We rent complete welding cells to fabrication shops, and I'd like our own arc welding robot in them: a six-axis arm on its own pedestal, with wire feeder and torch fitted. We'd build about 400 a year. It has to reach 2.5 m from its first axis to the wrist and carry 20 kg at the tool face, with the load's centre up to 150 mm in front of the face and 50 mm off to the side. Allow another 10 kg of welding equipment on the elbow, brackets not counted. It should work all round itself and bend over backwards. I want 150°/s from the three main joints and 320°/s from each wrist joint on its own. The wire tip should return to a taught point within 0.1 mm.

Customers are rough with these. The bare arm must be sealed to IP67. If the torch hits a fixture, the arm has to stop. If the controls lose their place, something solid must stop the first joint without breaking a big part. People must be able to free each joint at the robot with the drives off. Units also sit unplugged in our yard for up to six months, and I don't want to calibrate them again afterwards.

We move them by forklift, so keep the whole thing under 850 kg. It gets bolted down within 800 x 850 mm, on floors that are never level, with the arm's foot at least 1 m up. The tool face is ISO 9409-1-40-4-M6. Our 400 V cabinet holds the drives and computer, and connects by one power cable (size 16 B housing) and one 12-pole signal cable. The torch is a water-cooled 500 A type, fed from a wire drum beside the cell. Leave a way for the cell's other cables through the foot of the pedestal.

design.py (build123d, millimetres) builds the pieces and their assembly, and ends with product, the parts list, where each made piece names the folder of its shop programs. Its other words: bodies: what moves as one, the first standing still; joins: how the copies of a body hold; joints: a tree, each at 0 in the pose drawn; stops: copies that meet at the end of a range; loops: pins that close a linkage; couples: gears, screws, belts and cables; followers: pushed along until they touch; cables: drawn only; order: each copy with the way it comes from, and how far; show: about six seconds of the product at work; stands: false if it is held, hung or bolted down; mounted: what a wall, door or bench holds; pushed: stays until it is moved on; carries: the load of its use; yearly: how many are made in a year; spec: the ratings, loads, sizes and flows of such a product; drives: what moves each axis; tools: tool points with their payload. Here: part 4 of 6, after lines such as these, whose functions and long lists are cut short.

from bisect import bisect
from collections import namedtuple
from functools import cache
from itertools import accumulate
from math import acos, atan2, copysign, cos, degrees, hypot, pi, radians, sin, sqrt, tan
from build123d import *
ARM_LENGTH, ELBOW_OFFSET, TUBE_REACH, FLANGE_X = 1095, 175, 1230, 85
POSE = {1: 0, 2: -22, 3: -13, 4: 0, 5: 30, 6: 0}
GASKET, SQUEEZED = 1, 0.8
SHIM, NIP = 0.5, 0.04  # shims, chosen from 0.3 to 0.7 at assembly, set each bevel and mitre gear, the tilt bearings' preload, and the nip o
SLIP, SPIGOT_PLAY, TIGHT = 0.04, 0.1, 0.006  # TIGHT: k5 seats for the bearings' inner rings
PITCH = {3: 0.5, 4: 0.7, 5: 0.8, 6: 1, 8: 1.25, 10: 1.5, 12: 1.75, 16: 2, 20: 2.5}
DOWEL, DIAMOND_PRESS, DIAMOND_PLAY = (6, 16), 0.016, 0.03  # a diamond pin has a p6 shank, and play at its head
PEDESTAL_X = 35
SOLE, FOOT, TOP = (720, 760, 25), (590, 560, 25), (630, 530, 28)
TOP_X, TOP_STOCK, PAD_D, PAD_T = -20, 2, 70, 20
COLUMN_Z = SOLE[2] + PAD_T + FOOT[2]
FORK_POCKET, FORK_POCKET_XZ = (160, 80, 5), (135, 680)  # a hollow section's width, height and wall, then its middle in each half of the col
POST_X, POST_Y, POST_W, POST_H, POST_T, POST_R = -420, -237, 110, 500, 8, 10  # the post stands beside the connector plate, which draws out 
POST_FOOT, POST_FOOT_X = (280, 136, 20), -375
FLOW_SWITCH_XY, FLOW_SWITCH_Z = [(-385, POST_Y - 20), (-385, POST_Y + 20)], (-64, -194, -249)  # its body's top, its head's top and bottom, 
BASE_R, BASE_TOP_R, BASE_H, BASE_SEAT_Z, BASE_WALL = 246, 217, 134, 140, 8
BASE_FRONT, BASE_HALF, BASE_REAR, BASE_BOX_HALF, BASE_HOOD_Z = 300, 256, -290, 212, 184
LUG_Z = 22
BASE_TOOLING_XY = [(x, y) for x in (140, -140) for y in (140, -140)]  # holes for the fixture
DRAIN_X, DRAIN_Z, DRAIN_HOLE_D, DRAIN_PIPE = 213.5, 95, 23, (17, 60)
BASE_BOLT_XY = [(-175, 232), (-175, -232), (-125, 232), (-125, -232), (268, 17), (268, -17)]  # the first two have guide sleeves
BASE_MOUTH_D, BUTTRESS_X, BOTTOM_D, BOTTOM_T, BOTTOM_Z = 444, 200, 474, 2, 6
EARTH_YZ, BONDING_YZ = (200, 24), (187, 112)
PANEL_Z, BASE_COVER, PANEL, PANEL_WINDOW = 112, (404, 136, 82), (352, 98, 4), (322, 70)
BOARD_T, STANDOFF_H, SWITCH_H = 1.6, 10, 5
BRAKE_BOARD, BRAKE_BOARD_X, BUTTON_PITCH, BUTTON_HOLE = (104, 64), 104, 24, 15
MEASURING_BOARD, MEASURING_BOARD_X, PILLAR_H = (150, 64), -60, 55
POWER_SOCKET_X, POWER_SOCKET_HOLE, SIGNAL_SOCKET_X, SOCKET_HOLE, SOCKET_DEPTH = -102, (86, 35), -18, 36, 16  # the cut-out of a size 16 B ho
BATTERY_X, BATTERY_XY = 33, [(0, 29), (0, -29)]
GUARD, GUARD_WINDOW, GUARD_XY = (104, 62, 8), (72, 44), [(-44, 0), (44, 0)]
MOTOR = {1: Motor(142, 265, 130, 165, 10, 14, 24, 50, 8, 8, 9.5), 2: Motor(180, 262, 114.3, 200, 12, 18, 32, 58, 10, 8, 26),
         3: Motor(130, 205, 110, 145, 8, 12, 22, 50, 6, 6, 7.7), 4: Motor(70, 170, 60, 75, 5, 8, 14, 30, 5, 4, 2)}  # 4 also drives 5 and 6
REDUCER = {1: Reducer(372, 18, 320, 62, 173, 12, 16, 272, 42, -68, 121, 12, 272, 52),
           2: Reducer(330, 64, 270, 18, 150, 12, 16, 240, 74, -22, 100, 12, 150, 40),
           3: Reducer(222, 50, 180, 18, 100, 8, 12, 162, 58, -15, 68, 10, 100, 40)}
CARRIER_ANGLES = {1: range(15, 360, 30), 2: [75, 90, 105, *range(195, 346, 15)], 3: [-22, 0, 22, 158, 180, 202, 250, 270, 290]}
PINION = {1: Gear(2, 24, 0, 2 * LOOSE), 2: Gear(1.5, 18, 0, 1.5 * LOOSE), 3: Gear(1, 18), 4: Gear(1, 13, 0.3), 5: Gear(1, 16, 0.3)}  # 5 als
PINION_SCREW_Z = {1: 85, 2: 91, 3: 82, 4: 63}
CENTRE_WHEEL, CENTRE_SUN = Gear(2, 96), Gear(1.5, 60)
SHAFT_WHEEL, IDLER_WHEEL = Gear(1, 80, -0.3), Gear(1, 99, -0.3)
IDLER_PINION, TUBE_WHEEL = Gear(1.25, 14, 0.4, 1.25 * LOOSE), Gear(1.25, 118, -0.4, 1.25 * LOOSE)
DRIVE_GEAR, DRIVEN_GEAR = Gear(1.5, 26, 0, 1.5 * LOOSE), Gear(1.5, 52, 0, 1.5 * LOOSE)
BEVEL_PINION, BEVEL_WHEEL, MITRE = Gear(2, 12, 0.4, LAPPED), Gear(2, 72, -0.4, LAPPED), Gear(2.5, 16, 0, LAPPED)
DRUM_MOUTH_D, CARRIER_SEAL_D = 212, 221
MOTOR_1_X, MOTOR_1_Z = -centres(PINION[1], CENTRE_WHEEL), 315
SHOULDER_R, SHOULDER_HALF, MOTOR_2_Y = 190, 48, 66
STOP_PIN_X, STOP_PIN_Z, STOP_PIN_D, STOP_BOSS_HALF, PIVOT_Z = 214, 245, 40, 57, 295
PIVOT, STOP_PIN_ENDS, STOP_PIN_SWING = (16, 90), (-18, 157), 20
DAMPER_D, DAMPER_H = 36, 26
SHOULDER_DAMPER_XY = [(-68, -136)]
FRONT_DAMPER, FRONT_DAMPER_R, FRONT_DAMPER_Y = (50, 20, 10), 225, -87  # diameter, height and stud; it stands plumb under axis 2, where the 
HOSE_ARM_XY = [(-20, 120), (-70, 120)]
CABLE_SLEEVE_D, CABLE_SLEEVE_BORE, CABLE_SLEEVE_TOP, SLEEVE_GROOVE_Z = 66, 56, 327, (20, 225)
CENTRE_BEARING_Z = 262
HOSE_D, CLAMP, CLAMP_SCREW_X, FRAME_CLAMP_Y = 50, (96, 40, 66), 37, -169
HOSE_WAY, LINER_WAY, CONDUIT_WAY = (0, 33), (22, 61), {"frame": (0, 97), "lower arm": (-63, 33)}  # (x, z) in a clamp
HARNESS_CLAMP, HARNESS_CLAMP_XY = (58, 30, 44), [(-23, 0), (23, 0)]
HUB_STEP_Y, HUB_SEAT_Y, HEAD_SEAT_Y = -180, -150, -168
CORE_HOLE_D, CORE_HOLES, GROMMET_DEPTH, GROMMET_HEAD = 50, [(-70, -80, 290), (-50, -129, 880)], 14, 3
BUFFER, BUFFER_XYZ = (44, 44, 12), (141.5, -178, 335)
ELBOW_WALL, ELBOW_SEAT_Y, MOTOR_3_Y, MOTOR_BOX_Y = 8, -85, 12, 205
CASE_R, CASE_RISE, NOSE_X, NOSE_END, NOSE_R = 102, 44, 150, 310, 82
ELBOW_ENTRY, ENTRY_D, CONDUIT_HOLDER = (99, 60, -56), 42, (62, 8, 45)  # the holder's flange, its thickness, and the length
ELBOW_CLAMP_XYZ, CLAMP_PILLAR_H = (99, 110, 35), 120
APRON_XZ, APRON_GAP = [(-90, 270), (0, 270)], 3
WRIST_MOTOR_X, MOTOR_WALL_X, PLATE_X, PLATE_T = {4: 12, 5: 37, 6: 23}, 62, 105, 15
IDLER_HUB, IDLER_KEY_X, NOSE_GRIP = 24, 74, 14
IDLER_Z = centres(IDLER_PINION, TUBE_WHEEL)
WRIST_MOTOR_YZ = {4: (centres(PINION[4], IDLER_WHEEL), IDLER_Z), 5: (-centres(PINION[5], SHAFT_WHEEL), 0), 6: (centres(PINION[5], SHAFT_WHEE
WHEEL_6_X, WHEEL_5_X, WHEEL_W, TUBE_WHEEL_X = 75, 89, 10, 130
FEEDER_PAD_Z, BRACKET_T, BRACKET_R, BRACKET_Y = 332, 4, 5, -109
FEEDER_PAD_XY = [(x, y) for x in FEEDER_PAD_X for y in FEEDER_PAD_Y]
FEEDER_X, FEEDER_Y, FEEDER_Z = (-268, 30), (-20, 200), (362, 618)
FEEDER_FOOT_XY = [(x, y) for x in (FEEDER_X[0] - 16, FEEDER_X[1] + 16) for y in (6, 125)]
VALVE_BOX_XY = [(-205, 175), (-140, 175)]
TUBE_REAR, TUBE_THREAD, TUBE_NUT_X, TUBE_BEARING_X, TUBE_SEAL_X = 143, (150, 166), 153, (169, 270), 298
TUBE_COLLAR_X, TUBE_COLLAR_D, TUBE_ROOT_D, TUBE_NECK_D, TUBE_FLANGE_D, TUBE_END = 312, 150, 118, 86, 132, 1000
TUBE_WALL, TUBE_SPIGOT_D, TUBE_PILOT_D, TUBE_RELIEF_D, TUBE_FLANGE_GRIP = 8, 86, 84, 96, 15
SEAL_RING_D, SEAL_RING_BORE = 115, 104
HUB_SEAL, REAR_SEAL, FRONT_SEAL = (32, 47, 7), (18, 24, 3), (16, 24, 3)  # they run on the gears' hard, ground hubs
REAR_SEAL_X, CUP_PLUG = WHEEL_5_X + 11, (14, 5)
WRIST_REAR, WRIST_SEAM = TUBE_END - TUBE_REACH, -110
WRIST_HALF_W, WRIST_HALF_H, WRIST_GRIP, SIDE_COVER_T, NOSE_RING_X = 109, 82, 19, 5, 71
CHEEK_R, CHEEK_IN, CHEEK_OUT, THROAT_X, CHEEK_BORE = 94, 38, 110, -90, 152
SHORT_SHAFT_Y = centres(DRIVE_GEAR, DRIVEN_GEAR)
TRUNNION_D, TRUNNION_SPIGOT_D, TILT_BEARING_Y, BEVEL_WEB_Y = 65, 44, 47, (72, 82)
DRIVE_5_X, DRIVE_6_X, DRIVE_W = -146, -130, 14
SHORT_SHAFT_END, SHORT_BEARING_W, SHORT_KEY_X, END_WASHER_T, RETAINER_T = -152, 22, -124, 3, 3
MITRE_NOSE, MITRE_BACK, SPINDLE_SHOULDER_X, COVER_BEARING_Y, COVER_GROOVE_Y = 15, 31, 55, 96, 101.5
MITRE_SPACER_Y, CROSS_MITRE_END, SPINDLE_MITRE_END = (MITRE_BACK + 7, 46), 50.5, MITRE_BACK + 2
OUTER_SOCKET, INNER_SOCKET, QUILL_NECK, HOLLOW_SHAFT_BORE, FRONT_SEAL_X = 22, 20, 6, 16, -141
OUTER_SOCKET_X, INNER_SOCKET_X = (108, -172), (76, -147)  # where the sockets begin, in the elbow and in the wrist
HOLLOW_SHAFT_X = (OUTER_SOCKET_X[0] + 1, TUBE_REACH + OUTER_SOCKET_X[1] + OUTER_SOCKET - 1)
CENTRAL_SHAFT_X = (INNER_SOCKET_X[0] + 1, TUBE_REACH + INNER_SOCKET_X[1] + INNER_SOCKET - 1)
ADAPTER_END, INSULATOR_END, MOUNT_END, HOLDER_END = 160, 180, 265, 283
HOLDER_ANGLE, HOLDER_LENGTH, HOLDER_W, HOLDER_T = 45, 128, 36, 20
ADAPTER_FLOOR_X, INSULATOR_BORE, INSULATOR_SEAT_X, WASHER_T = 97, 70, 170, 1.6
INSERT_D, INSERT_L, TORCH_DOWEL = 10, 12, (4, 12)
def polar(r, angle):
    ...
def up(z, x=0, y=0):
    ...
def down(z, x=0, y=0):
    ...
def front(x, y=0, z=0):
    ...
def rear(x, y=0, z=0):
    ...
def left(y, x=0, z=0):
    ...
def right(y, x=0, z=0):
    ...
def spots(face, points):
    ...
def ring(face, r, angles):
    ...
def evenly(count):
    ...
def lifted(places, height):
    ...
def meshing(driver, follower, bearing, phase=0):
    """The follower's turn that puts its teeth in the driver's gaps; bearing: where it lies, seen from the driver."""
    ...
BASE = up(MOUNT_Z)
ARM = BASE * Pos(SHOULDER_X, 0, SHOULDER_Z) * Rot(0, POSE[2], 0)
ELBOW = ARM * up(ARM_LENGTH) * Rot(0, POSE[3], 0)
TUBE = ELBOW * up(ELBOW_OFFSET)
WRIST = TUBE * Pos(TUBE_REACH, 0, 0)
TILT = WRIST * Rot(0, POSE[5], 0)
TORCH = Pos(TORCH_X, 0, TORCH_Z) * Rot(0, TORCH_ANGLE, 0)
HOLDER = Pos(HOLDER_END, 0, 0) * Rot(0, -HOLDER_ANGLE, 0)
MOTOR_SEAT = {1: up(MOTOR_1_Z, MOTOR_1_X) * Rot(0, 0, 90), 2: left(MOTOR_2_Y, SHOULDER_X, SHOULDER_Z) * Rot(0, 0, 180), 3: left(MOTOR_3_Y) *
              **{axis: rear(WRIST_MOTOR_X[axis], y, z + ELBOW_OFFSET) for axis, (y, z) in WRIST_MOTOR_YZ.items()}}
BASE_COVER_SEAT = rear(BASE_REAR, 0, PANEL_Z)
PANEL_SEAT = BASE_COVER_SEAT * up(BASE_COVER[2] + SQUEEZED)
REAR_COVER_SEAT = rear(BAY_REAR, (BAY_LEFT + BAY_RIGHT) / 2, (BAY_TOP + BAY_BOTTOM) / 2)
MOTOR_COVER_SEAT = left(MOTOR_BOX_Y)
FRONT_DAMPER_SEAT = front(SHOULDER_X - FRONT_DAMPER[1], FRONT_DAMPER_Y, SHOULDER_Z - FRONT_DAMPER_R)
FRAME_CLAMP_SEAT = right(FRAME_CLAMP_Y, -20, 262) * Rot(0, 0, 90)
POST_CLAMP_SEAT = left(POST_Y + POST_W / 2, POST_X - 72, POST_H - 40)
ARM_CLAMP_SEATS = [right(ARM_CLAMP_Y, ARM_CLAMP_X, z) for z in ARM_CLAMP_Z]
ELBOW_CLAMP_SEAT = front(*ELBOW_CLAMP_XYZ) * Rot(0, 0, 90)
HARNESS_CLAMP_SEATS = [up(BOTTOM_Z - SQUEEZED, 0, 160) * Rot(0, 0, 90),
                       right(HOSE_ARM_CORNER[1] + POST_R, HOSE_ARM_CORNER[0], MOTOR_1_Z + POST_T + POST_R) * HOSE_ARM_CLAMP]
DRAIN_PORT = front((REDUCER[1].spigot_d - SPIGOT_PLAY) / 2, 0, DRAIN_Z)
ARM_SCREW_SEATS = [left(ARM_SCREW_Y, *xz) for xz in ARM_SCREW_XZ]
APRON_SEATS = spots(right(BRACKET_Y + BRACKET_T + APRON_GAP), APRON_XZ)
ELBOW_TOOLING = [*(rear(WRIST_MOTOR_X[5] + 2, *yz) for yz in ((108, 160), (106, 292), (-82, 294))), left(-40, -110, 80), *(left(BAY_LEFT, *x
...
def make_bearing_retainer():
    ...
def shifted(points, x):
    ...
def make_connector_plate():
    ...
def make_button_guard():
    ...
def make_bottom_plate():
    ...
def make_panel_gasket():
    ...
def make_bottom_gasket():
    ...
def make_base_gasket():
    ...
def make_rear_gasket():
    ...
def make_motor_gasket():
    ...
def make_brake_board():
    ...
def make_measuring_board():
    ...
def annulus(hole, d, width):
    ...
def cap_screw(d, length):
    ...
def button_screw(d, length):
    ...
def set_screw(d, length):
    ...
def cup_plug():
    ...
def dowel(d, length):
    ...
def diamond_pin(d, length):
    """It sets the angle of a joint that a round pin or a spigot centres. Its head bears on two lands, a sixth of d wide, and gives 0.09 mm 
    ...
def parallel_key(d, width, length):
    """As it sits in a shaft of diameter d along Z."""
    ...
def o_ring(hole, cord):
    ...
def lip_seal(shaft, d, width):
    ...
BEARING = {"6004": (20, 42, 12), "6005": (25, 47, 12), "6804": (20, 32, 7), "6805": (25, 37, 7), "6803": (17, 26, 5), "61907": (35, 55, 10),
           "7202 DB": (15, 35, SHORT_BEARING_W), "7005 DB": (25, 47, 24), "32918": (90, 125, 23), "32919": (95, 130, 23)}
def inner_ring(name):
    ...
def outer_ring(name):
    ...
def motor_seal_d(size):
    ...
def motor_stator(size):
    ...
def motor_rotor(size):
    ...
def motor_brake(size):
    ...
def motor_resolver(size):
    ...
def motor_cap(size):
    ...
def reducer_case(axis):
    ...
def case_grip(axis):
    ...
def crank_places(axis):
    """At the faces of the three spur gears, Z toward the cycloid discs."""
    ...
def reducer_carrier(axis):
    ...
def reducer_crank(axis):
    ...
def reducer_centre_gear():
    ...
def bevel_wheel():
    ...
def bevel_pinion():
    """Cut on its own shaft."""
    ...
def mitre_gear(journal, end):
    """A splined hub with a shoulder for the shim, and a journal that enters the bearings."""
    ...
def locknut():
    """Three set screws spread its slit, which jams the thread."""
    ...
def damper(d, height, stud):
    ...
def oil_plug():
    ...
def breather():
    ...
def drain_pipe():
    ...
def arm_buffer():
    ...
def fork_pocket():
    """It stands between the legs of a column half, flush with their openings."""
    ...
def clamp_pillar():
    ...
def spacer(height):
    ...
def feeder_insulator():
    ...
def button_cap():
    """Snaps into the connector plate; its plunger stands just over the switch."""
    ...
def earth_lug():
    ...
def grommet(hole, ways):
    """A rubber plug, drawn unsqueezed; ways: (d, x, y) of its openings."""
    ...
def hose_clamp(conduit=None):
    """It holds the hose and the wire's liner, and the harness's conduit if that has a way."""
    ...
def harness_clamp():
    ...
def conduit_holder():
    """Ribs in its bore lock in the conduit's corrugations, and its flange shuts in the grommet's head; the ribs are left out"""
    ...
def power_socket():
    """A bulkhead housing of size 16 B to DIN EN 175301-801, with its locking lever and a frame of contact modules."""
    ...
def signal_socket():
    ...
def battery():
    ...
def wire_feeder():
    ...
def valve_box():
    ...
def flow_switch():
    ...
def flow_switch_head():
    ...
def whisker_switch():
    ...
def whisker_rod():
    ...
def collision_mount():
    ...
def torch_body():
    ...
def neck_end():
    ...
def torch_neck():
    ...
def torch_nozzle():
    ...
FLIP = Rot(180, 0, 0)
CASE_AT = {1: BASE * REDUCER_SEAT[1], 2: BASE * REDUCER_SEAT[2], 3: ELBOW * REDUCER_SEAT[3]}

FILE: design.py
CARRIER_AT = {1: CASE_AT[1], 2: ARM * right(-SHOULDER_HALF), 3: ARM * right(ELBOW_SEAT_Y, 0, ARM_LENGTH)}
MOTOR_AT = {axis: (BASE if axis < 3 else ELBOW) * place for axis, place in MOTOR_SEAT.items()}
IDLER_TURN = meshing(TUBE_WHEEL, IDLER_PINION, 90)
TUBE_AXIS, WRIST_AXIS, SPINDLE = TUBE * front(0), WRIST * front(0), TILT * front(0)
IDLER_AXIS = TUBE_AXIS * Pos(0, IDLER_Z) * Rot(0, 0, IDLER_TURN)
PINION_AT = {1: BASE * up(MOTOR_1_Z, MOTOR_1_X) * Rot(0, 0, meshing(CENTRE_WHEEL, PINION[1], 180)) * FLIP,
             2: ARM * right(MOTOR_2_Y), 3: ARM * right(MOTOR_3_Y, 0, ARM_LENGTH),
             **{axis: TUBE * front(WRIST_MOTOR_X[axis], *WRIST_MOTOR_YZ[axis]) * Rot(0, 0, turn) for axis, turn in
                ((4, meshing(IDLER_WHEEL, PINION[4], 0, IDLER_TURN)), (5, meshing(SHAFT_WHEEL, PINION[5], 180)), (6, meshing(SHAFT_WHEEL, PINION[5], 0)))}}
SHORT_TURN = 180 / BEVEL_PINION.teeth
SHORT_AXES = [WRIST_AXIS * Pos(side * SHORT_SHAFT_Y, 0) * Rot(0, 0, SHORT_TURN) for side in (-1, 1)]
SHAFT_TURN = {5: meshing(DRIVEN_GEAR, DRIVE_GEAR, 0, SHORT_TURN), 6: meshing(DRIVEN_GEAR, DRIVE_GEAR, 180, SHORT_TURN)}
for axis in (5, 6):
    PINION_AT[axis] *= Rot(0, 0, -SHAFT_TURN[axis] * SHAFT_WHEEL.teeth / PINION[5].teeth)
RIGHT_SIDE, LEFT_SIDE, CHEEKS = TILT * right(0), TILT * left(0), [WRIST * right(0), WRIST * left(0)]
PEDESTAL, PANEL_AT = Pos(PEDESTAL_X, 0), BASE * PANEL_SEAT * up(SQUEEZED)
FORK_POCKETS = [PEDESTAL * up(COLUMN_Z + FORK_POCKET_XZ[1], side * FORK_POCKET_XZ[0]) for side in (1, -1)]
COVER_AT = {"base": BASE * BASE_COVER_SEAT, "rear": ELBOW * REAR_COVER_SEAT, "motor": ELBOW * MOTOR_COVER_SEAT}
WRIST_MOTORS, WRIST_PINIONS = [MOTOR_AT[axis] for axis in (4, 5, 6)], [PINION_AT[axis] for axis in (4, 5, 6)]
CLAMPS = [BASE * FRAME_CLAMP_SEAT, *(ARM * pad for pad in ARM_CLAMP_SEATS), BASE * POST_CLAMP_SEAT, ELBOW * ELBOW_CLAMP_SEAT * up(CLAMP_PILLAR_H)]
HARNESS_CLAMPS = [BASE * place for place in HARNESS_CLAMP_SEATS]
PIVOT_AT, DRAIN_AT, BUFFER_AT = BASE * front(STOP_PIN_X, 0, PIVOT_Z), BASE * DRAIN_PORT, ARM * front(*BUFFER_XYZ)
CORE_PLUGS = [ARM * left(y, x, z) for x, y, z in CORE_HOLES]
TAPER_PLUGS = spots(BASE * up(BASE_H), BASE_TOOLING_XY) + [ELBOW * place for place in ELBOW_TOOLING]
CUP_PLUGS = [TUBE_AXIS * up(INNER_SOCKET_X[0] - CUP_PLUG[1]), WRIST_AXIS * down(INNER_SOCKET_X[1] + INNER_SOCKET + CUP_PLUG[1])]  # they shut the central shaft in, with 1 mm at each end
END_WASHERS = [*(axis * down(SHORT_SHAFT_END) for axis in SHORT_AXES), SPINDLE * down(MITRE_NOSE), LEFT_SIDE * down(MITRE_NOSE)]
DAMPERS = spots(BASE * up(MOTOR_1_Z), SHOULDER_DAMPER_XY) + [ARM * pad for pad in elbow_damper_seats()]
PLUGS = [link * plug for link, plugs in ((BASE, FRAME_PLUGS), (ELBOW, ELBOW_PLUGS), (WRIST, WRIST_PLUGS)) for plug in plugs] + [DRAIN_AT * up(DRAIN_PIPE[1])]
BRAKE_BOARD_AT, MEASURING_BOARD_AT = PANEL_AT * up(-STANDOFF_H - BOARD_T, BRAKE_BOARD_X), PANEL_AT * up(-PILLAR_H - BOARD_T, MEASURING_BOARD_X)
SOCKETS = [PANEL_AT * up(PANEL[2], x) for x in (POWER_SOCKET_X, SIGNAL_SOCKET_X)]
POST_SOLE_Z = -TOP[2] - POST_FOOT[2]
FLOW_SWITCH_AT = BASE * up(POST_SOLE_Z, FLOW_SWITCH_XY[0][0], POST_Y)
BOTTOM_AT, EARTH_AT, BONDING_AT = BASE * down(BOTTOM_Z), BASE * rear(BASE_REAR, *EARTH_YZ), BASE * rear(BASE_REAR, *BONDING_YZ)
CONDUIT_HOLDER_AT = ELBOW * front(*ELBOW_ENTRY)
CABLE_SLEEVE_AT = CARRIER_AT[1] * up(REDUCER[1].rear_z)
LINK_OF = {"base": BASE, "frame": BASE, "lower arm": ARM, "elbow": ELBOW, "tube": ELBOW, "tool": TILT}


def at(link, x=0, y=0, z=0):
    return list((link * Pos(x, y, z)).position)


def way(link, x=0, y=0, z=1):
    return list((link * Pos(x, y, z)).position - link.position)


def via(body, *points):
    """Stations (x, y, z, and the heading there) in the link's own axes."""
    return [[body, at(LINK_OF[body], *point[:3]), way(LINK_OF[body], *Vector(point[3:]).normalized())] for point in points]


def through_clamp(body, place, heading, xz=HOSE_WAY):
    return [[body, at(place, xz[0], side * heading * CLAMP[1] / 2, xz[1]), way(place, 0, heading, 0)] for side in (-1, 1)]


def loom(stations):
    """The body and the cross-section's place at each station of an untwisted loom."""
    across, before, sections = Vector(1, 0, 0), Vector(0, 0, 1), []
    for body, point, heading in stations:
        heading = Vector(heading)
        across -= (before + heading) * (across.dot(heading) / (1 + before.dot(heading)))
        sections.append((body, Plane(point, across, heading).location))
        before = heading
    return sections


# The harness: for each (axis, 0 for power or 1 for signal) its diameter, and its place in the two looms and in their grommets.
LEAD_D = {(axis, signal): 6 if signal else {1: 9, 2: 12, 3: 9}.get(axis, 7) for axis in POSE for signal in (0, 1)}


def laid_up(leads, r):
    """The thickest lead lies in the middle, the others round it."""
    middle = max(leads, key=LEAD_D.get)
    return {middle: (0, 0), **{lead: polar(r, a) for lead, a in zip([lead for lead in leads if lead != middle], evenly(len(leads) - 1))}}


BASE_WAYS, ARM_WAYS = laid_up(list(LEAD_D), 13.5), laid_up([lead for lead in LEAD_D if lead[0] > 2], 9.5)
SLEEVE_WAYS, ELBOW_WAYS = laid_up(list(LEAD_D), 19.5), laid_up(list(ARM_WAYS), 13)  # the leads fan out, so that 3.5 mm of rubber or more lies round each
HARNESS_WAY = (0, HARNESS_CLAMP[2] / 2)
# The service loop lets the connector plate come out by 300 mm with all its leads plugged in
SERVICE_LOOP = via("base", (-252, -60, 78, 0, -1, 0), (-252, -122, 78, 0, -1, 0), (-202, -172, 78, 1, 0, 0), (-152, -122, 78, 0, 1, 0), (-192, 10, 54, 0, 1, -0.2), (-120, 140, 36, 1, 0.5, -0.1))
# Axis 1 twists the 1.2 m that lie free between the clamp on the bottom plate and the sleeve's grommet, by 150 degrees a metre
BASE_LOOM = loom(SERVICE_LOOP + through_clamp("base", HARNESS_CLAMPS[0], -1, HARNESS_WAY)
                 + via("base", (165, 0, 25, 0, -1, 0), (0, -175, 25, -1, 0, 0), (-76, -175, 25, -1, 0, 0), (-163, -88, 25, 0, 1, 0), (-76, 0, 25, 1, 0, 0), (-16, 0, 50, 1, 0, 1), (8, 0, 110, 0, 0, 1))
                 + via("frame", (0, 0, CABLE_SLEEVE_TOP, 0, 0, 1)))
# The conduit is held on each side of axes 2 and 3, by the frame's clamp, the lower arm's upper clamp and its holder on the elbow, and nothing slides:
# its loops of 1210 and 850 mm bend to no less than 3.5 diameters
CONDUIT = (via("frame", (-22, 72, 420, -0.3, 1, 0.3), (-85, 138, 400, -1, 0.4, -0.8)) + through_clamp("frame", HARNESS_CLAMPS[1], -1, HARNESS_WAY)
           + via("frame", (-285, 20, 255, -0.2, -1, -0.25), (-225, -190, 228, 1, -1, 0)) + through_clamp("frame", CLAMPS[0], -1, CONDUIT_WAY["frame"])
           + via("frame", (70, -280, 260, 1, -0.35, 0.05), (160, -330, 560, -0.9, 0.2, 1))
           + via("lower arm", (-15, -350, 225, 0, 0, 1)) + through_clamp("lower arm", CLAMPS[2], 1, CONDUIT_WAY["lower arm"])
           + via("lower arm", (75, -300, 1085, 0.8, 0.25, 0.6)) + via("elbow", (295, -95, -30, 0.1, 1, -0.1))
           + via("elbow", *((ELBOW_ENTRY[0] + x, *ELBOW_ENTRY[1:], -1, 0, 0) for x in (CONDUIT_HOLDER[2], 12))))
ARM_LOOM = loom(CONDUIT[:-1] + via("elbow", (*ELBOW_ENTRY, -1, 0, 0)))
SLEEVE_GROMMET, ELBOW_GROMMET = BASE_LOOM[-1][1], ARM_LOOM[-1][1] * FLIP

# name: type, the places, and for each the copies that its inner and its outer ring are pressed on
BEARINGS = {
    "Centre bearing": ("61816", [BASE * up(CENTRE_BEARING_Z)], [("Reducer 1 centre gear-1", "Frame-1")]),
    "Rear tube bearing": ("32918", [TUBE_AXIS * up(TUBE_BEARING_X[0])], [("Arm tube-1", "Elbow nose-1")]),
    "Front tube bearing": ("32919", [TUBE_AXIS * up(TUBE_BEARING_X[1])], [("Arm tube-1", "Elbow nose-1")]),
    "Gear bearing": ("6004", [IDLER_AXIS * up(MOTOR_WALL_X - 12), TUBE_AXIS * up(MOTOR_WALL_X - 12), WRIST_AXIS * up(WRIST_SEAM), CHEEKS[1] * up(COVER_BEARING_Y)],
                     [("Idler shaft-1", "Elbow housing-1"), ("Wheel 6-1", "Elbow housing-1"), ("Drive gear 6-1", "Wrist fork-1"), ("Cross shaft-1", "Side cover-2")]),
    "Idler bearing": ("6005", [IDLER_AXIS * up(PLATE_X)], [("Idler shaft-1", "Bearing plate-1")]),
    "Slim bearing": ("6804", [TUBE_AXIS * up(WHEEL_5_X)], [("Wheel 6-1", "Wheel 5-1")]),
    "Mitre bearing": ("6805", [LEFT_SIDE * up(MITRE_BACK), LEFT_SIDE * up(MITRE_SPACER_Y[1])], [("Cross mitre-1", "Hollow trunnion-1")] * 2),
    "Hub bearing": ("61907", [TUBE_AXIS * up(PLATE_X), WRIST_AXIS * up(DRIVE_5_X - 20), WRIST_AXIS * up(DRIVE_5_X - 10)],
                    [("Wheel 5-1", "Bearing plate-1"), *[("Drive gear 5-1", "Wrist case-1")] * 2]),
    "Pilot bearing": ("6803", [WRIST_AXIS * up(DRIVE_6_X - 7)], [("Drive gear 6-1", "Drive gear 5-1")]),
    "Pinion bearing": ("7202 DB", lifted(SHORT_AXES, WRIST_SEAM), [("Bevel pinion-1", "Wrist fork-1"), ("Bevel pinion-2", "Wrist fork-1")]),
    "Tilt bearing": ("71813", lifted(CHEEKS, TILT_BEARING_Y), [("Driven trunnion-1", "Tilt bush-1"), ("Hollow trunnion-1", "Tilt bush-2")]),
    "Spindle bearing": ("7005 DB", [SPINDLE * up(MITRE_BACK)], [("Tool flange-1", "Tilting housing-1")])}


def aimed(face, point, centre=(0, 0)):
    """A diamond pin's place, its X toward the spigot or the round pin that centres the joint."""
    return face * Pos(*point) * Rot(0, 0, degrees(atan2(centre[1] - point[1], centre[0] - point[0])))


def paired(*joints):
    """For joints (host, face, two points): the round pins, and the diamond pins."""
    return [(host, face * Pos(*first)) for host, face, (first, _) in joints], [(host, aimed(face, second, first)) for host, face, (first, second) in joints]


# the copy that each pin is pressed into, and the face that it stands in
ROUND_PINS, DIAMOND_PINS = paired(("Elbow housing-1", TUBE_AXIS * up(PLATE_X), PLATE_DOWEL_XY), ("Elbow housing-1", TUBE_AXIS * up(NOSE_X), NOSE_DOWEL_XY),
                                  ("Wrist fork-1", WRIST_AXIS * down(WRIST_SEAM), [(y, -z) for y, z in WRIST_DOWEL_XY]))
TORCH_ROUND_PINS, TORCH_DIAMOND_PINS = paired(("Holder hub-1", SPINDLE * up(HOLDER_END), ROOT_DOWEL_XY), ("Holder arm-1", TILT * HOLDER * left(HOLDER_T / 2), LUG_DOWEL_XY))
DIAMOND_PINS += [("Tool flange-1", aimed(SPINDLE * up(FLANGE_X), *TOOL_DOWEL_XY))]
TORCH_DIAMOND_PINS += [("Holder hub-1", aimed(SPINDLE * down(MOUNT_END), *HUB_DOWEL_XY))]
DOWELS = ROUND_PINS + [("Arm tube-1", place) for place in spots(TUBE_AXIS * down(TUBE_REAR), TUBE_WHEEL_DOWEL_XY) + spots(TUBE_AXIS * up(TUBE_END), TUBE_FLANGE_DOWEL_XY)]
TORCH_DOWELS = [(host, place) for host, face, points in (
    ("Torch adapter-1", SPINDLE * up(ADAPTER_END), ADAPTER_DOWEL_XY), ("Collision mount-1", SPINDLE * up(INSULATOR_END), MOUNT_DOWEL_XY)) for place in spots(face, points)] + TORCH_ROUND_PINS

# hard washers, where screws that carry the arm bear on cast aluminium
WASHERS = {"Nose": spots(TUBE_AXIS * up(NOSE_X + NOSE_GRIP), NOSE_XY), "Tube flange": spots(TUBE_AXIS * down(TUBE_END - TUBE_FLANGE_GRIP), TUBE_FLANGE_XY),
           "Fork": spots(WRIST * rear(WRIST_SEAM - WRIST_GRIP), WRIST_XY)}


def motor_screws(*axes):
    motor = MOTOR[min(*axes, 4)]
    return [place for axis in axes for place in ring(MOTOR_AT[axis] * up(motor.flange), motor.circle / 2, evenly(4))]


def case_screws(axis):
    return ring(CASE_AT[axis] * up(case_grip(axis)), REDUCER[axis].case_r, evenly(REDUCER[axis].case_count))


def cover_screws(name):
    return spots(COVER_AT[name] * up(SQUEEZED + COVERS[name].grip), COVERS[name].screws)


# name: thread, length, and where the heads bear. Class 12.9 on reducers and gears, else 8.8; all but the two earth screws are set with a thread locker that also seals.
SCREWS = {
    "Levelling screw": (16, 50, spots(PEDESTAL * up(50), ANCHOR_XY)),
    "Foot bolt": (16, 65, spots(PEDESTAL * up(COLUMN_Z), FOOT_BOLT_XY)),

    "Base bolt": (16, 50, spots(BASE * up(LUG_Z + 3), BASE_BOLT_XY)),
    "Bottom screw": (5, 10, spots(BOTTOM_AT * up(SQUEEZED + BOTTOM_T), BOTTOM_XY)),
    "Earth screw": (8, 12, [EARTH_AT * up(WASHER_T)]),
    "Harness screw": (5, 10, spots(HARNESS_CLAMPS[0] * down(-BOTTOM_T), HARNESS_CLAMP_XY)),
    "Conduit screw": (5, 16, spots(HARNESS_CLAMPS[1] * down(-POST_T), HARNESS_CLAMP_XY)),
    "Conduit holder screw": (5, 16, spots(CONDUIT_HOLDER_AT * up(CONDUIT_HOLDER[1]), CONDUIT_HOLDER_XY)),
    "Guard screw": (4, 12, spots(PANEL_AT * up(PANEL[2] + GUARD[2], BRAKE_BOARD_X), GUARD_XY)),
    "Arm screw": (6, 8, [ARM * place for place in ARM_SCREW_SEATS]),
    "Buffer screw": (6, 16, [BUFFER_AT * up(BUFFER[2] - 4)]),
    "Apron screw": (8, 16, [ELBOW * place * up(APRON_GAP + BRACKET_T) for place in APRON_SEATS]),
    "Level screw": (6, 8, [WRIST * place for place in WRIST_PAD_SEATS]),
    "Bonding screw": (5, 10, [BONDING_AT * up(1)]),
    "Post screw": (10, 40, [BASE * down(POST_SOLE_Z, *xy) for xy in POST_SCREW_XY]),
    "Flow switch screw": (6, 30, spots(BASE * up(-TOP[2]), FLOW_SWITCH_XY)),
    "Whisker screw": (6, 16, spots(BASE * WHISKER_SEAT * up(6), WHISKER_SCREW_XY)),
    "Base cover screw": (5, 30, cover_screws("base")),
    "Panel screw": (5, 12, spots(PANEL_AT * up(PANEL[2]), PANEL_XY)),
    "Socket screw": (4, 8, spots(SOCKETS[0] * up(4), POWER_SOCKET_XY) + spots(SOCKETS[1] * up(4), SOCKET_XY)),
    "Board screw": (3, 6, spots(BRAKE_BOARD_AT * FLIP, BRAKE_BOARD_XY) + spots(MEASURING_BOARD_AT * FLIP, MEASURING_BOARD_XY) + spots(PANEL_AT * down(-3, BATTERY_X), BATTERY_XY)),
    "Case 1 screw": (12, 35, case_screws(1)),
    "Carrier 1 screw": (12, 130, ring(CARRIER_AT[1] * down(REDUCER[1].rear_z), REDUCER[1].screw_r, CARRIER_ANGLES[1])),
    "Sleeve screw": (5, 16, spots(CARRIER_AT[1] * down(REDUCER[1].rear_z - 6), CABLE_SLEEVE_XY)),
    "Motor 1 screw": (10, 30, motor_screws(1)),
    "Pinion 1 screw": (8, 50, [PINION_AT[1] * up(PINION_SCREW_Z[1])]),
    "Case 2 screw": (12, 70, case_screws(2)),
    "Carrier 2 screw": (12, 45, ring(ARM * right(HUB_SEAT_Y), REDUCER[2].screw_r, CARRIER_ANGLES[2])),
    "Motor 2 screw": (12, 40, motor_screws(2)),
    "Pinion 2 screw": (8, 45, [PINION_AT[2] * up(PINION_SCREW_Z[2])]),
    "Case 3 screw": (8, 60, case_screws(3)),
    "Carrier 3 screw": (10, 40, ring(ARM * right(HEAD_SEAT_Y, 0, ARM_LENGTH), REDUCER[3].screw_r, CARRIER_ANGLES[3])),
    "Motor 3 screw": (8, 25, motor_screws(3)),
    "Pinion 3 screw": (6, 40, [PINION_AT[3] * up(PINION_SCREW_Z[3])]),
    "Wrist motor screw": (5, 16, motor_screws(4, 5, 6)),
    "Wrist pinion screw": (4, 40, lifted(WRIST_PINIONS, PINION_SCREW_Z[4])),
    "Plate screw": (6, 25, spots(TUBE_AXIS * up(PLATE_X + PLATE_T), PLATE_XY)),
    "Tube wheel screw": (6, 30, spots(TUBE_AXIS * down(TUBE_WHEEL_X), TUBE_WHEEL_XY)),
    "Locknut screw": (6, 6, [TUBE_AXIS * down(TUBE_NUT_X, *xy) for xy in NUT_SCREW_XY]),
    "Nose screw": (8, 35, lifted(WASHERS["Nose"], WASHER_T)),
    "Rear cover screw": (5, 20, cover_screws("rear")),
    "Motor cover screw": (5, 20, cover_screws("motor")),
    "Tube flange screw": (8, 35, lifted(WASHERS["Tube flange"], WASHER_T)),
    "Fork screw": (8, 40, lifted(WASHERS["Fork"], WASHER_T)),
    "Retainer screw": (4, 10, spots(WRIST * rear(WRIST_SEAM - RETAINER_T), RETAINER_XY)),
    "Shaft end screw": (5, 12, lifted(END_WASHERS, END_WASHER_T)),
    "Tilt wheel screw": (5, 60, spots(RIGHT_SIDE * up(BEVEL_WEB_Y[1]), TRUNNION_XY)),
    "Trunnion screw": (5, 35, spots(LEFT_SIDE * up(TILT_BEARING_Y + 9), TRUNNION_XY)),
    "Cross wheel screw": (5, 16, spots(LEFT_SIDE * up(BEVEL_WEB_Y[1]), TRUNNION_XY)),
    "Nose ring screw": (4, 16, spots(SPINDLE * up(NOSE_RING_X), NOSE_RING_XY)),
    "Side cover screw": (4, 12, [place for cheek in CHEEKS for place in spots(cheek * up(CHEEK_OUT + SIDE_COVER_T), SIDE_COVER_XY)]),
    "Adapter screw": (6, 20, spots(SPINDLE * up(ADAPTER_FLOOR_X), TOOL_XY)),
    "Insulator screw": (6, 20, spots(SPINDLE * up(INSULATOR_SEAT_X + WASHER_T), INSULATOR_XY)),
    "Mount screw": (6, 25, spots(SPINDLE * up(INSULATOR_END + 12), MOUNT_XY)),
    "Hub screw": (5, 20, spots(SPINDLE * up(HOLDER_END - 6), HOLDER_HUB_XY)),
    "Holder screw": (6, 20, [SPINDLE * down(HOLDER_END - 8, *xy) for xy in HOLDER_ROOT_XY]),
    "Torch screw": (6, 20, spots(TILT * HOLDER * left(HOLDER_T / 2 + 8), TORCH_LUG_XY)),
    "Bracket screw": (8, 20, spots(ELBOW * up(FEEDER_PAD_Z + BRACKET_T), FEEDER_PAD_XY)),
    "Valve box screw": (6, 12, spots(ELBOW * up(FEEDER_PAD_Z + BRACKET_T), VALVE_BOX_XY)),
    "Stand-off screw": (6, 12, [ELBOW * down(FEEDER_PAD_Z, *xy) for xy in FEEDER_FOOT_XY]),
    "Feeder screw": (6, 16, spots(ELBOW * up(FEEDER_Z[0] + 6), FEEDER_FOOT_XY)),
    "Hose arm screw": (8, 20, spots(BASE * up(MOTOR_1_Z + POST_T), HOSE_ARM_XY)),
    "Clamp screw": (8, 70, [place for clamp in CLAMPS for place in spots(clamp * up(CLAMP[2] - 6), CLAMP_XY)])}
STANDARD = {**dict.fromkeys(SCREWS, "ISO4762"), "Locknut screw": "ISO4026",
            **dict.fromkeys(["Side cover screw", "Bottom screw", "Retainer screw", "Harness screw", "Arm screw", "Buffer screw", "Level screw"], "ISO7380")}


def placed(piece, places):
    return [place * piece for place in places]


def screws(name):
    d, length, places = SCREWS[name]
    return placed({"ISO4762": cap_screw, "ISO7380": button_screw, "ISO4026": set_screw}[STANDARD[name]](d, length), places)


def rings(name, shape):
    return placed(shape(BEARINGS[name][0]), BEARINGS[name][1])


if __name__ == "__main__":
    assembly = Compound(children=[
        PEDESTAL * make_sole_plate(),  # Sole plate-1
        *placed(make_levelling_pad(), spots(PEDESTAL * up(SOLE[2]), FOOT_BOLT_XY)),  # Levelling pad
        PEDESTAL * up(SOLE[2] + PAD_T) * make_foot_plate(),  # Foot plate-1
        PEDESTAL * up(COLUMN_Z) * make_column_front(),  # Column front-1
        PEDESTAL * up(COLUMN_Z) * Rot(0, 0, 180) * make_column_rear(),  # Column rear-1
        *placed(fork_pocket(), FORK_POCKETS),  # Fork pocket
        BASE * make_top_plate(),  # Top plate-1
        BASE * make_hose_post(),  # Hose post-1
        BASE * up(POST_SOLE_Z) * make_post_foot(),  # Post foot-1
        FLOW_SWITCH_AT * flow_switch(),  # Flow switch-1
        FLOW_SWITCH_AT * flow_switch_head(),  # Flow switch head-1
        BASE * WHISKER_SEAT * whisker_switch(),  # Whisker switch-1
        BASE * WHISKER_SEAT * WHISKER_SOCKET * whisker_rod(),  # Whisker rod-1
        *placed(make_guide_sleeve(), spots(BASE, BASE_BOLT_XY[:2])),  # Guide sleeve
        BASE * make_base(),  # Base-1
        *placed(annulus(17, 30, 3), spots(BASE * up(LUG_Z), BASE_BOLT_XY)),  # Base washer
        *placed(set_screw(8, 8), TAPER_PLUGS),  # Taper plug
        BASE * front(DRAIN_X, 0, DRAIN_Z) * grommet(DRAIN_HOLE_D - 1.5, [(DRAIN_PIPE[0], 0, 0)]),  # Drain grommet-1
        DRAIN_AT * drain_pipe(),  # Drain pipe-1
        *placed(harness_clamp(), HARNESS_CLAMPS),  # Harness clamp
        BOTTOM_AT * make_bottom_gasket(),  # Bottom gasket-1
        BOTTOM_AT * up(SQUEEZED) * make_bottom_plate(),  # Bottom plate-1
        EARTH_AT * annulus(8.4, 16, WASHER_T),  # Earth washer-1
        BONDING_AT * earth_lug(),  # Earth lug-1
        COVER_AT["base"] * make_base_gasket(),  # Base gasket-1
        COVER_AT["base"] * up(SQUEEZED) * make_base_cover(),  # Base cover-1
        BASE * PANEL_SEAT * make_panel_gasket(),  # Panel gasket-1
        PANEL_AT * make_connector_plate(),  # Connector plate-1
        SOCKETS[0] * power_socket(),  # Power socket-1
        SOCKETS[1] * signal_socket(),  # Signal socket-1
        *placed(spacer(STANDOFF_H), spots(PANEL_AT * down(0, BRAKE_BOARD_X), BRAKE_BOARD_XY)),  # Short spacer
        *placed(spacer(PILLAR_H), spots(PANEL_AT * down(0, MEASURING_BOARD_X), MEASURING_BOARD_XY)),  # Long spacer
        *placed(button_cap(), spots(PANEL_AT, shifted(BUTTON_XY, BRAKE_BOARD_X))),  # Button cap
        PANEL_AT * up(PANEL[2], BRAKE_BOARD_X) * make_button_guard(),  # Button guard-1
        BRAKE_BOARD_AT * make_brake_board(),  # Brake board-1
        MEASURING_BOARD_AT * make_measuring_board(),  # Measuring board-1
        PANEL_AT * down(0, BATTERY_X) * battery(),  # Battery-1
        BASE * make_frame(),  # Frame-1
        CARRIER_AT[1] * reducer_centre_gear(),  # Reducer 1 centre gear-1
        CARRIER_AT[1] * up(REDUCER[1].output_z - 0.8) * o_ring(CARRIER_SEAL_D, 2),  # Carrier O-ring-1
        CABLE_SLEEVE_AT * make_cable_sleeve(),  # Cable sleeve-1
        *[CABLE_SLEEVE_AT * up(z) * o_ring(CABLE_SLEEVE_D - 4.5, 2.5) for z in SLEEVE_GROOVE_Z],  # Sleeve O-ring
        SLEEVE_GROMMET * grommet(CABLE_SLEEVE_BORE, [(LEAD_D[lead], x, y) for lead, (x, y) in SLEEVE_WAYS.items()]),  # Sleeve grommet-1
        ELBOW_GROMMET * grommet(ENTRY_D - 1.5, [(LEAD_D[lead], x, -y) for lead, (x, y) in ELBOW_WAYS.items()]),  # Elbow grommet-1
        CONDUIT_HOLDER_AT * conduit_holder(),  # Conduit holder-1
        *placed(grommet(CORE_HOLE_D, []), CORE_PLUGS),  # Core plug
        BASE * down(PIVOT_Z, STOP_PIN_X) * make_stop_pin(),  # Stop pin-1
        PIVOT_AT * up(-PIVOT[1] / 2) * dowel(PIVOT[0] + 3 * TIGHT, PIVOT[1]),  # Pivot pin-1
        BASE * make_hose_arm(),  # Hose arm-1
        ARM * make_lower_arm(),  # Lower arm-1
        BUFFER_AT * arm_buffer(),  # Arm buffer-1
        ELBOW * make_elbow_housing(),  # Elbow housing-1
        CASE_AT[1] * reducer_case(1),  # Reducer 1 case-1
        CARRIER_AT[1] * reducer_carrier(1),  # Reducer 1 carrier-1
        *[CARRIER_AT[1] * place * reducer_crank(1) for place in crank_places(1)],  # Reducer 1 crank
        CASE_AT[1] * up(0.8) * o_ring(REDUCER[1].spigot_d + 2, 2),  # Reducer 1 O-ring-1
        MOTOR_AT[1] * motor_stator(1),  # Motor 1 stator-1
        MOTOR_AT[1] * motor_brake(1),  # Motor 1 brake-1
        MOTOR_AT[1] * motor_resolver(1),  # Motor 1 resolver-1
        MOTOR_AT[1] * motor_cap(1),  # Motor 1 cap-1
        PINION_AT[1] * FLIP * motor_rotor(1),  # Motor 1 rotor-1
        MOTOR_AT[1] * up(0.8) * o_ring(motor_seal_d(1), 2),  # Motor 1 O-ring-1
        PINION_AT[1] * make_pinion_1(),  # Pinion 1-1
        CASE_AT[2] * reducer_case(2),  # Reducer 2 case-1
        CARRIER_AT[2] * reducer_carrier(2),  # Reducer 2 carrier-1
        *[CARRIER_AT[2] * place * reducer_crank(2) for place in crank_places(2)],  # Reducer 2 crank
        CASE_AT[2] * up(0.8) * o_ring(REDUCER[2].spigot_d + 2, 2),  # Reducer 2 O-ring-1
        MOTOR_AT[2] * motor_stator(2),  # Motor 2 stator-1
        MOTOR_AT[2] * motor_brake(2),  # Motor 2 brake-1
        MOTOR_AT[2] * motor_resolver(2),  # Motor 2 resolver-1
        MOTOR_AT[2] * motor_cap(2),  # Motor 2 cap-1
        PINION_AT[2] * FLIP * motor_rotor(2),  # Motor 2 rotor-1
        MOTOR_AT[2] * up(0.8) * o_ring(motor_seal_d(2), 2),  # Motor 2 O-ring-1
        PINION_AT[2] * make_pinion_2(),  # Pinion 2-1
        CASE_AT[3] * reducer_case(3),  # Reducer 3 case-1
        CARRIER_AT[3] * reducer_carrier(3),  # Reducer 3 carrier-1
        *[CARRIER_AT[3] * place * reducer_crank(3) for place in crank_places(3)],  # Reducer 3 crank
        CASE_AT[3] * up(0.8) * o_ring(REDUCER[3].spigot_d + 2, 2),  # Reducer 3 O-ring-1
        MOTOR_AT[3] * motor_stator(3),  # Motor 3 stator-1
        MOTOR_AT[3] * motor_brake(3),  # Motor 3 brake-1
        MOTOR_AT[3] * motor_resolver(3),  # Motor 3 resolver-1
        MOTOR_AT[3] * motor_cap(3),  # Motor 3 cap-1
        PINION_AT[3] * FLIP * motor_rotor(3),  # Motor 3 rotor-1
        MOTOR_AT[3] * up(0.8) * o_ring(motor_seal_d(3), 2),  # Motor 3 O-ring-1
        PINION_AT[3] * make_pinion_3(),  # Pinion 3-1
        *placed(motor_stator(4), WRIST_MOTORS),  # Wrist motor stator
        *placed(motor_brake(4), WRIST_MOTORS),  # Wrist motor brake
        *placed(motor_resolver(4), WRIST_MOTORS),  # Wrist motor resolver
        *placed(motor_cap(4), WRIST_MOTORS),  # Wrist motor cap
        *[place * FLIP * motor_rotor(4) for place in WRIST_PINIONS],  # Wrist motor rotor
        *placed(o_ring(motor_seal_d(4), 2), lifted(WRIST_MOTORS, 0.8)),  # Wrist motor O-ring
        PINION_AT[4] * make_pinion_4(),  # Pinion 4-1
        *placed(make_wrist_pinion(), WRIST_PINIONS[1:]),  # Wrist pinion
        COVER_AT["rear"] * make_rear_gasket(),  # Rear gasket-1
        COVER_AT["rear"] * up(SQUEEZED) * make_rear_cover(),  # Rear cover-1
        COVER_AT["motor"] * make_motor_gasket(),  # Motor gasket-1
        COVER_AT["motor"] * up(SQUEEZED) * make_motor_cover(),  # Motor cover-1
        IDLER_AXIS * make_idler_shaft(),  # Idler shaft-1
        IDLER_AXIS * up(IDLER_KEY_X) * parallel_key(20, 6, 16),  # Idler key-1
        IDLER_AXIS * up(MOTOR_WALL_X) * make_idler_wheel(),  # Idler wheel-1
        TUBE_AXIS * Rot(0, 0, SHAFT_TURN[5]) * make_wheel_5(),  # Wheel 5-1
        TUBE_AXIS * Rot(0, 0, SHAFT_TURN[6]) * make_wheel_6(),  # Wheel 6-1
        TUBE_AXIS * up(PLATE_X) * make_bearing_plate(),  # Bearing plate-1
        TUBE_AXIS * make_elbow_nose(),  # Elbow nose-1
        TUBE_AXIS * up(TUBE_SEAL_X) * lip_seal(SEAL_RING_D, 140, 12),  # Tube seal-1
        *placed(lip_seal(*HUB_SEAL), [TUBE_AXIS * up(TUBE_REAR - 8), WRIST_AXIS * down(DRIVE_5_X - 21)]),  # Hollow shaft seal
        TUBE_AXIS * up(REAR_SEAL_X) * lip_seal(*REAR_SEAL),  # Wheel seal-1
        WRIST_AXIS * down(FRONT_SEAL_X) * lip_seal(*FRONT_SEAL),  # Central shaft seal-1
        *placed(cup_plug(), CUP_PLUGS),  # Cup plug
        TUBE_AXIS * make_seal_ring(),  # Seal ring-1
        TUBE_AXIS * make_arm_tube(),  # Arm tube-1
        TUBE_AXIS * up(TUBE_NUT_X) * locknut(),  # Locknut-1
        TUBE_AXIS * make_tube_wheel(),  # Tube wheel-1
        TUBE_AXIS * up(HOLLOW_SHAFT_X[0]) * Rot(0, 0, SHAFT_TURN[5]) * make_hollow_shaft(),  # Hollow shaft-1
        TUBE_AXIS * up(CENTRAL_SHAFT_X[0]) * Rot(0, 0, SHAFT_TURN[6]) * make_central_shaft(),  # Central shaft-1
        TUBE_AXIS * up(HOLLOW_SHAFT_X[1]) * make_guide_bush(),  # Guide bush-1
        WRIST * make_wrist_case(),  # Wrist case-1
        WRIST_AXIS * Rot(0, 0, SHAFT_TURN[5]) * make_drive_gear_5(),  # Drive gear 5-1
        WRIST_AXIS * Rot(0, 0, SHAFT_TURN[6]) * make_drive_gear_6(),  # Drive gear 6-1
        WRIST * make_wrist_fork(),  # Wrist fork-1
        *placed(make_tilt_bush(), CHEEKS),  # Tilt bush
        WRIST * rear(WRIST_SEAM) * make_bearing_retainer(),  # Bearing retainer-1
        *placed(parallel_key(15, 5, 20), lifted(SHORT_AXES, SHORT_KEY_X)),  # Gear key
        *placed(make_driven_gear(), [SHORT_AXES[0] * up(SHORT_SHAFT_END), SHORT_AXES[1] * down(WRIST_SEAM)]),  # Driven gear
        *placed(make_end_washer(), END_WASHERS),  # End washer
        *placed(bevel_pinion(), [axis * FLIP for axis in SHORT_AXES]),  # Bevel pinion
        *placed(bevel_wheel(), lifted([RIGHT_SIDE, LEFT_SIDE], SHORT_SHAFT_Y)),  # Bevel wheel
        *[cheek * down(TILT_BEARING_Y - 1) * lip_seal(TRUNNION_D, 80, 8) for cheek in CHEEKS],  # Tilt seal
        *placed(annulus(TRUNNION_D + 0.2, 72, SHIM), lifted(CHEEKS, TILT_BEARING_Y + 10)),  # Tilt shim
        *placed(annulus(15.1, 21, SHIM), lifted(SHORT_AXES, WRIST_SEAM + SHORT_BEARING_W)),  # Pinion shim
        *placed(annulus(31, 34.9, SHIM), lifted(SHORT_AXES, WRIST_SEAM + SHORT_BEARING_W)),  # Pinion nip shim
        SPINDLE * up(SPINDLE_SHOULDER_X) * annulus(40, 46.9, SHIM),  # Spindle nip shim-1
        LEFT_SIDE * up(MITRE_SPACER_Y[1] + 7) * annulus(25.1, 28.5, SHIM),  # Cross shim-1
        *placed(annulus(25.1, 28.5, SHIM), lifted([LEFT_SIDE, SPINDLE], MITRE_BACK - SHIM)),  # Mitre shim
        LEFT_SIDE * make_mitre_spacer(),  # Mitre spacer-1
        LEFT_SIDE * make_tilting_housing(),  # Tilting housing-1
        RIGHT_SIDE * make_driven_trunnion(),  # Driven trunnion-1
        LEFT_SIDE * make_hollow_trunnion(),  # Hollow trunnion-1
        LEFT_SIDE * make_cross_shaft(),  # Cross shaft-1
        LEFT_SIDE * Rot(0, 0, 180 / MITRE.teeth) * mitre_gear(25 + TIGHT, CROSS_MITRE_END),  # Cross mitre-1
        SPINDLE * mitre_gear(25 - SLIP / 2, SPINDLE_MITRE_END),  # Spindle mitre-1
        *placed(make_side_cover(), CHEEKS),  # Side cover
        *placed(o_ring(CHEEK_BORE - 4.5, 2.5), lifted(CHEEKS, COVER_GROOVE_Y)),  # Side cover O-ring
        SPINDLE * make_tool_flange(),  # Tool flange-1
        SPINDLE * make_nose_ring(),  # Nose ring-1
        SPINDLE * up(NOSE_RING_X - 7) * lip_seal(30, 42, 7),  # Flange seal-1
        SPINDLE * make_torch_adapter(),  # Torch adapter-1
        SPINDLE * make_insulating_disc(),  # Insulating disc-1
        *placed(annulus(6.4, 18, WASHER_T), spots(SPINDLE * up(INSULATOR_SEAT_X), INSULATOR_XY)),  # Insulator washer
        *placed(annulus(6, INSERT_D, INSERT_L), spots(SPINDLE * up(INSULATOR_END - INSERT_L), MOUNT_XY)),  # Threaded insert
        SPINDLE * collision_mount(),  # Collision mount-1
        SPINDLE * make_holder_hub(),  # Holder hub-1
        TILT * right(0, HOLDER_END) * make_holder_arm(),  # Holder arm-1
        TILT * TORCH * torch_body(),  # Torch body-1
        TILT * TORCH * torch_neck(),  # Torch neck-1
        TILT * TORCH * neck_end() * torch_nozzle(),  # Torch nozzle-1
        ELBOW * make_feeder_bracket(),  # Feeder bracket-1
        *placed(feeder_insulator(), spots(ELBOW * up(FEEDER_PAD_Z + BRACKET_T), FEEDER_FOOT_XY)),  # Feeder insulator
        ELBOW * wire_feeder(),  # Wire feeder-1
        ELBOW * valve_box(),  # Valve box-1
        *[ELBOW * place * annulus(8.4, 16, APRON_GAP) for place in APRON_SEATS],  # Apron spacer

        CLAMPS[0] * hose_clamp(CONDUIT_WAY["frame"]),  # Frame clamp-1
        CLAMPS[2] * hose_clamp(CONDUIT_WAY["lower arm"]),  # Arm clamp-1
        *placed(hose_clamp(), CLAMPS[3:] + [CLAMPS[1]]),  # Hose clamp
        *placed(clamp_pillar(), spots(ELBOW * ELBOW_CLAMP_SEAT, CLAMP_XY)),  # Clamp pillar
        ELBOW * BREATHER_SEAT * breather(),  # Breather-1
        *placed(damper(DAMPER_D, DAMPER_H, 8), DAMPERS),  # Damper
        BASE * FRONT_DAMPER_SEAT * damper(*FRONT_DAMPER),  # Front damper-1
        *placed(oil_plug(), PLUGS),  # Oil plug
        *[place * up(-DOWEL[1] / 2) * dowel(*DOWEL) for _, place in DOWELS],  # Dowel
        *[place * up(-DOWEL[1] / 2) * diamond_pin(*DOWEL) for _, place in DIAMOND_PINS],  # Diamond pin
        *[place * up(-TORCH_DOWEL[1] / 2) * dowel(*TORCH_DOWEL) for _, place in TORCH_DOWELS],  # Torch dowel
        *[place * up(-TORCH_DOWEL[1] / 2) * diamond_pin(*TORCH_DOWEL) for _, place in TORCH_DIAMOND_PINS],  # Torch diamond pin
        *placed(annulus(8.4, 15, WASHER_T), WASHERS["Nose"]),  # Nose washer
        *placed(annulus(8.4, 15, WASHER_T), WASHERS["Tube flange"]),  # Tube flange washer
        *placed(annulus(8.4, 15, WASHER_T), WASHERS["Fork"]),  # Fork washer
        *rings("Centre bearing", inner_ring),  # Centre bearing inner ring
        *rings("Centre bearing", outer_ring),  # Centre bearing outer ring
        *rings("Rear tube bearing", inner_ring),  # Rear tube bearing inner ring
        *rings("Rear tube bearing", outer_ring),  # Rear tube bearing outer ring
        *rings("Front tube bearing", inner_ring),  # Front tube bearing inner ring
        *rings("Front tube bearing", outer_ring),  # Front tube bearing outer ring
        *rings("Gear bearing", inner_ring),  # Gear bearing inner ring
        *rings("Gear bearing", outer_ring),  # Gear bearing outer ring
        *rings("Idler bearing", inner_ring),  # Idler bearing inner ring
        *rings("Idler bearing", outer_ring),  # Idler bearing outer ring
        *rings("Mitre bearing", inner_ring),  # Mitre bearing inner ring
        *rings("Mitre bearing", outer_ring),  # Mitre bearing outer ring
        *rings("Slim bearing", inner_ring),  # Slim bearing inner ring
        *rings("Slim bearing", outer_ring),  # Slim bearing outer ring
        *rings("Hub bearing", inner_ring),  # Hub bearing inner ring
        *rings("Hub bearing", outer_ring),  # Hub bearing outer ring
        *rings("Pilot bearing", inner_ring),  # Pilot bearing inner ring
        *rings("Pilot bearing", outer_ring),  # Pilot bearing outer ring
        *rings("Pinion bearing", inner_ring),  # Pinion bearing inner ring
        *rings("Pinion bearing", outer_ring),  # Pinion bearing outer ring
        *rings("Tilt bearing", inner_ring),  # Tilt bearing inner ring
        *rings("Tilt bearing", outer_ring),  # Tilt bearing outer ring
        *rings("Spindle bearing", inner_ring),  # Spindle bearing inner ring
        *rings("Spindle bearing", outer_ring),  # Spindle bearing outer ring
        *screws("Levelling screw"),  # Levelling screw
        *screws("Foot bolt"),  # Foot bolt
        *screws("Base bolt"),  # Base bolt
        *screws("Bottom screw"),  # Bottom screw
        *screws("Earth screw"),  # Earth screw
        *screws("Harness screw"),  # Harness screw
        *screws("Conduit screw"),  # Conduit screw
        *screws("Conduit holder screw"),  # Conduit holder screw
        *screws("Guard screw"),  # Guard screw
        *screws("Arm screw"),  # Arm screw
        *screws("Buffer screw"),  # Buffer screw
        *screws("Apron screw"),  # Apron screw
        *screws("Level screw"),  # Level screw
        *screws("Bonding screw"),  # Bonding screw
        *screws("Post screw"),  # Post screw
        *screws("Flow switch screw"),  # Flow switch screw
        *screws("Whisker screw"),  # Whisker screw
        *screws("Base cover screw"),  # Base cover screw
        *screws("Panel screw"),  # Panel screw
        *screws("Socket screw"),  # Socket screw
        *screws("Board screw"),  # Board screw
        *screws("Case 1 screw"),  # Case 1 screw
        *screws("Carrier 1 screw"),  # Carrier 1 screw
        *screws("Sleeve screw"),  # Sleeve screw
        *screws("Motor 1 screw"),  # Motor 1 screw
        *screws("Pinion 1 screw"),  # Pinion 1 screw
        *screws("Case 2 screw"),  # Case 2 screw
        *screws("Carrier 2 screw"),  # Carrier 2 screw
        *screws("Motor 2 screw"),  # Motor 2 screw
        *screws("Pinion 2 screw"),  # Pinion 2 screw
        *screws("Case 3 screw"),  # Case 3 screw
        *screws("Carrier 3 screw"),  # Carrier 3 screw
        *screws("Motor 3 screw"),  # Motor 3 screw
        *screws("Pinion 3 screw"),  # Pinion 3 screw
        *screws("Wrist motor screw"),  # Wrist motor screw
        *screws("Wrist pinion screw"),  # Wrist pinion screw
        *screws("Plate screw"),  # Plate screw
        *screws("Tube wheel screw"),  # Tube wheel screw
        *screws("Locknut screw"),  # Locknut screw
        *screws("Nose screw"),  # Nose screw
        *screws("Rear cover screw"),  # Rear cover screw
        *screws("Motor cover screw"),  # Motor cover screw
        *screws("Tube flange screw"),  # Tube flange screw
        *screws("Fork screw"),  # Fork screw
        *screws("Retainer screw"),  # Retainer screw
        *screws("Shaft end screw"),  # Shaft end screw
        *screws("Tilt wheel screw"),  # Tilt wheel screw
        *screws("Trunnion screw"),  # Trunnion screw
        *screws("Cross wheel screw"),  # Cross wheel screw
        *screws("Nose ring screw"),  # Nose ring screw
        *screws("Side cover screw"),  # Side cover screw
        *screws("Adapter screw"),  # Adapter screw
        *screws("Insulator screw"),  # Insulator screw
        *screws("Mount screw"),  # Mount screw
        *screws("Hub screw"),  # Hub screw
        *screws("Holder screw"),  # Holder screw
        *screws("Torch screw"),  # Torch screw
        *screws("Bracket screw"),  # Bracket screw
        *screws("Valve box screw"),  # Valve box screw
        *screws("Stand-off screw"),  # Stand-off screw
        *screws("Feeder screw"),  # Feeder screw
        *screws("Hose arm screw"),  # Hose arm screw
        *screws("Clamp screw"),  # Clamp screw
    ])


# ================================================================ the product
def copies(name, count=1, first=1):
    return [f"{name}-{k}" for k in range(first, first + count)]


def one(*names):
    """The only copy of each piece, or all copies of a screw."""
    return [copy for name in names for copy in copies(name, len(SCREWS[name][2]) if name in SCREWS else 1)]


def made(material, finish, *names, **more):
    return {name: {"folder": name.lower().replace(" ", "_"), "material": material, "finish": finish, **more} for name in names}


def bought(name, finish="steel", material="steel", **more):
    return {"bought": name, "finish": finish, "material": material, **more}


def threads(places, d, depth, male=False, pitch=0):
    return [{"male": male, "d": d, "pitch": pitch or PITCH[d], "from": at(place), "to": at(place, z=-depth)} for place in places]


WHITE, BLACK, RED = "#ececea paint", "#151517 paint", "#c8141e paint"
MOTOR_NAME = {1: "Motor 1", 2: "Motor 2", 3: "Motor 3", 4: "Wrist motor"}
MOTOR_DATA = {1: ("3 kW at 4500 rpm, 7 A", 16000), 2: ("6 kW at 4500 rpm, 20 A", 24000), 3: ("2.4 kW at 4500 rpm, 6 A", 10500), 4: ("0.75 kW at 6000 rpm, 2 A", 3200)}
MOTOR_SHARE = {"stator": 0.58, "rotor": 0.22, "brake": 0.13, "resolver": 0.007, "cap": 0.06}
REDUCER_DATA = {1: ("hollow cycloidal reducer, 1960 Nm", 16000, 24000), 2: ("cycloidal reducer, 3140 Nm", 17000, 22000), 3: ("cycloidal reducer, 780 Nm", 5500, 7000)}


def motor_pieces(size):
    motor, name, (rating, grams) = MOTOR[size], MOTOR_NAME[size], MOTOR_DATA[size]
    unit = f"AC servo motor {motor.side} frame, 400 V {rating} and {motor.torque} Nm at standstill, with resolver and 24 V spring brake"
    finish = {"rotor": "steel", "brake": "blackened steel", "resolver": "copper"}
    pieces = {f"{name} {part}": bought(unit, finish.get(part, WHITE if size < 3 else BLACK), grams=share * grams) for part, share in MOTOR_SHARE.items()}
    pieces[f"{name} rotor"]["threads"] = threads([down(-motor.reach)], motor.end_screw, 2.5 * motor.end_screw)
    return {**pieces, f"{name} O-ring": {"bought": f"ORING {motor_seal_d(size)}x2"}}


def reducer_pieces(axis):
    unit, (name, case_grams, carrier_grams) = REDUCER[axis], REDUCER_DATA[axis]
    name += ", with main bearings and seal"
    holes = (threads(spots(down(unit.rear_z), CABLE_SLEEVE_XY), 5, 12) if axis == 1 else
             threads(ring(up(unit.output_z), unit.screw_r, CARRIER_ANGLES[axis]), unit.screw, 2 * unit.screw))
    port = {"threads": threads([up(-BASE_SEAT_Z) * DRAIN_PORT], 12, 14)} if axis == 1 else {}
    return {f"Reducer {axis} case": bought(name, "#9a9a9c paint", grams=case_grams, **port), f"Reducer {axis} carrier": bought(name, grams=carrier_grams, threads=holes),
            f"Reducer {axis} crank": bought(name, "blackened steel"), f"Reducer {axis} O-ring": {"bought": f"ORING {unit.spigot_d + 2}x2"},
            **({"Reducer 1 centre gear": bought(name)} if axis == 1 else {})}


def bearing_piece(kind):
    if len(kind) == 4:
        return {"bought": f"BEARING {kind}"}
    family = {"6": "ball bearing", "7": "angular contact ball bearing", "3": "tapered roller bearing"}[kind[0]]
    return bought(f"{family} {kind}, " + "x".join(map(str, BEARING[kind])))


PIECES = {
    **made("mild steel S235", BLACK, "Sole plate", "Levelling pad", "Foot plate", "Column front", "Column rear", "Top plate", "Hose post", "Post foot", "Feeder bracket"),
    **made("mild steel S235", WHITE, "Hose arm"),
    **made("mild steel S235", "zinc steel", "Connector plate", "Bottom plate", "Bearing retainer", "Button guard"),
    **made("cast iron", WHITE, "Base"),
    **made("ductile iron", WHITE, "Frame", "Lower arm"),
    **made("aluminium A356", WHITE, "Arm tube", threads=threads([up(TUBE_THREAD[1])], 90, TUBE_THREAD[1] - TUBE_THREAD[0], True, 2)),
    **made("aluminium A356", WHITE, "Elbow housing", "Elbow nose", "Rear cover", "Motor cover", "Wrist case", "Wrist fork"),
    **made("aluminium A356", BLACK, "Base cover"),
    **made("aluminium 7075-T6", WHITE, "Tilting housing"),
    **made("aluminium 6061-T6", WHITE, "Side cover"),
    **made("aluminium 6061-T6", "aluminium", "Bearing plate", "Nose ring", "Torch adapter", "Holder hub", "Holder arm"),
    **made("case-hardening steel 16MnCr5", "steel", "Pinion 1", "Pinion 2", "Pinion 3", "Pinion 4", "Wrist pinion", "Idler shaft", "Idler wheel", "Wheel 5", "Wheel 6", "Tube wheel",
           "Drive gear 5", "Drive gear 6", "Driven gear", "Seal ring"),
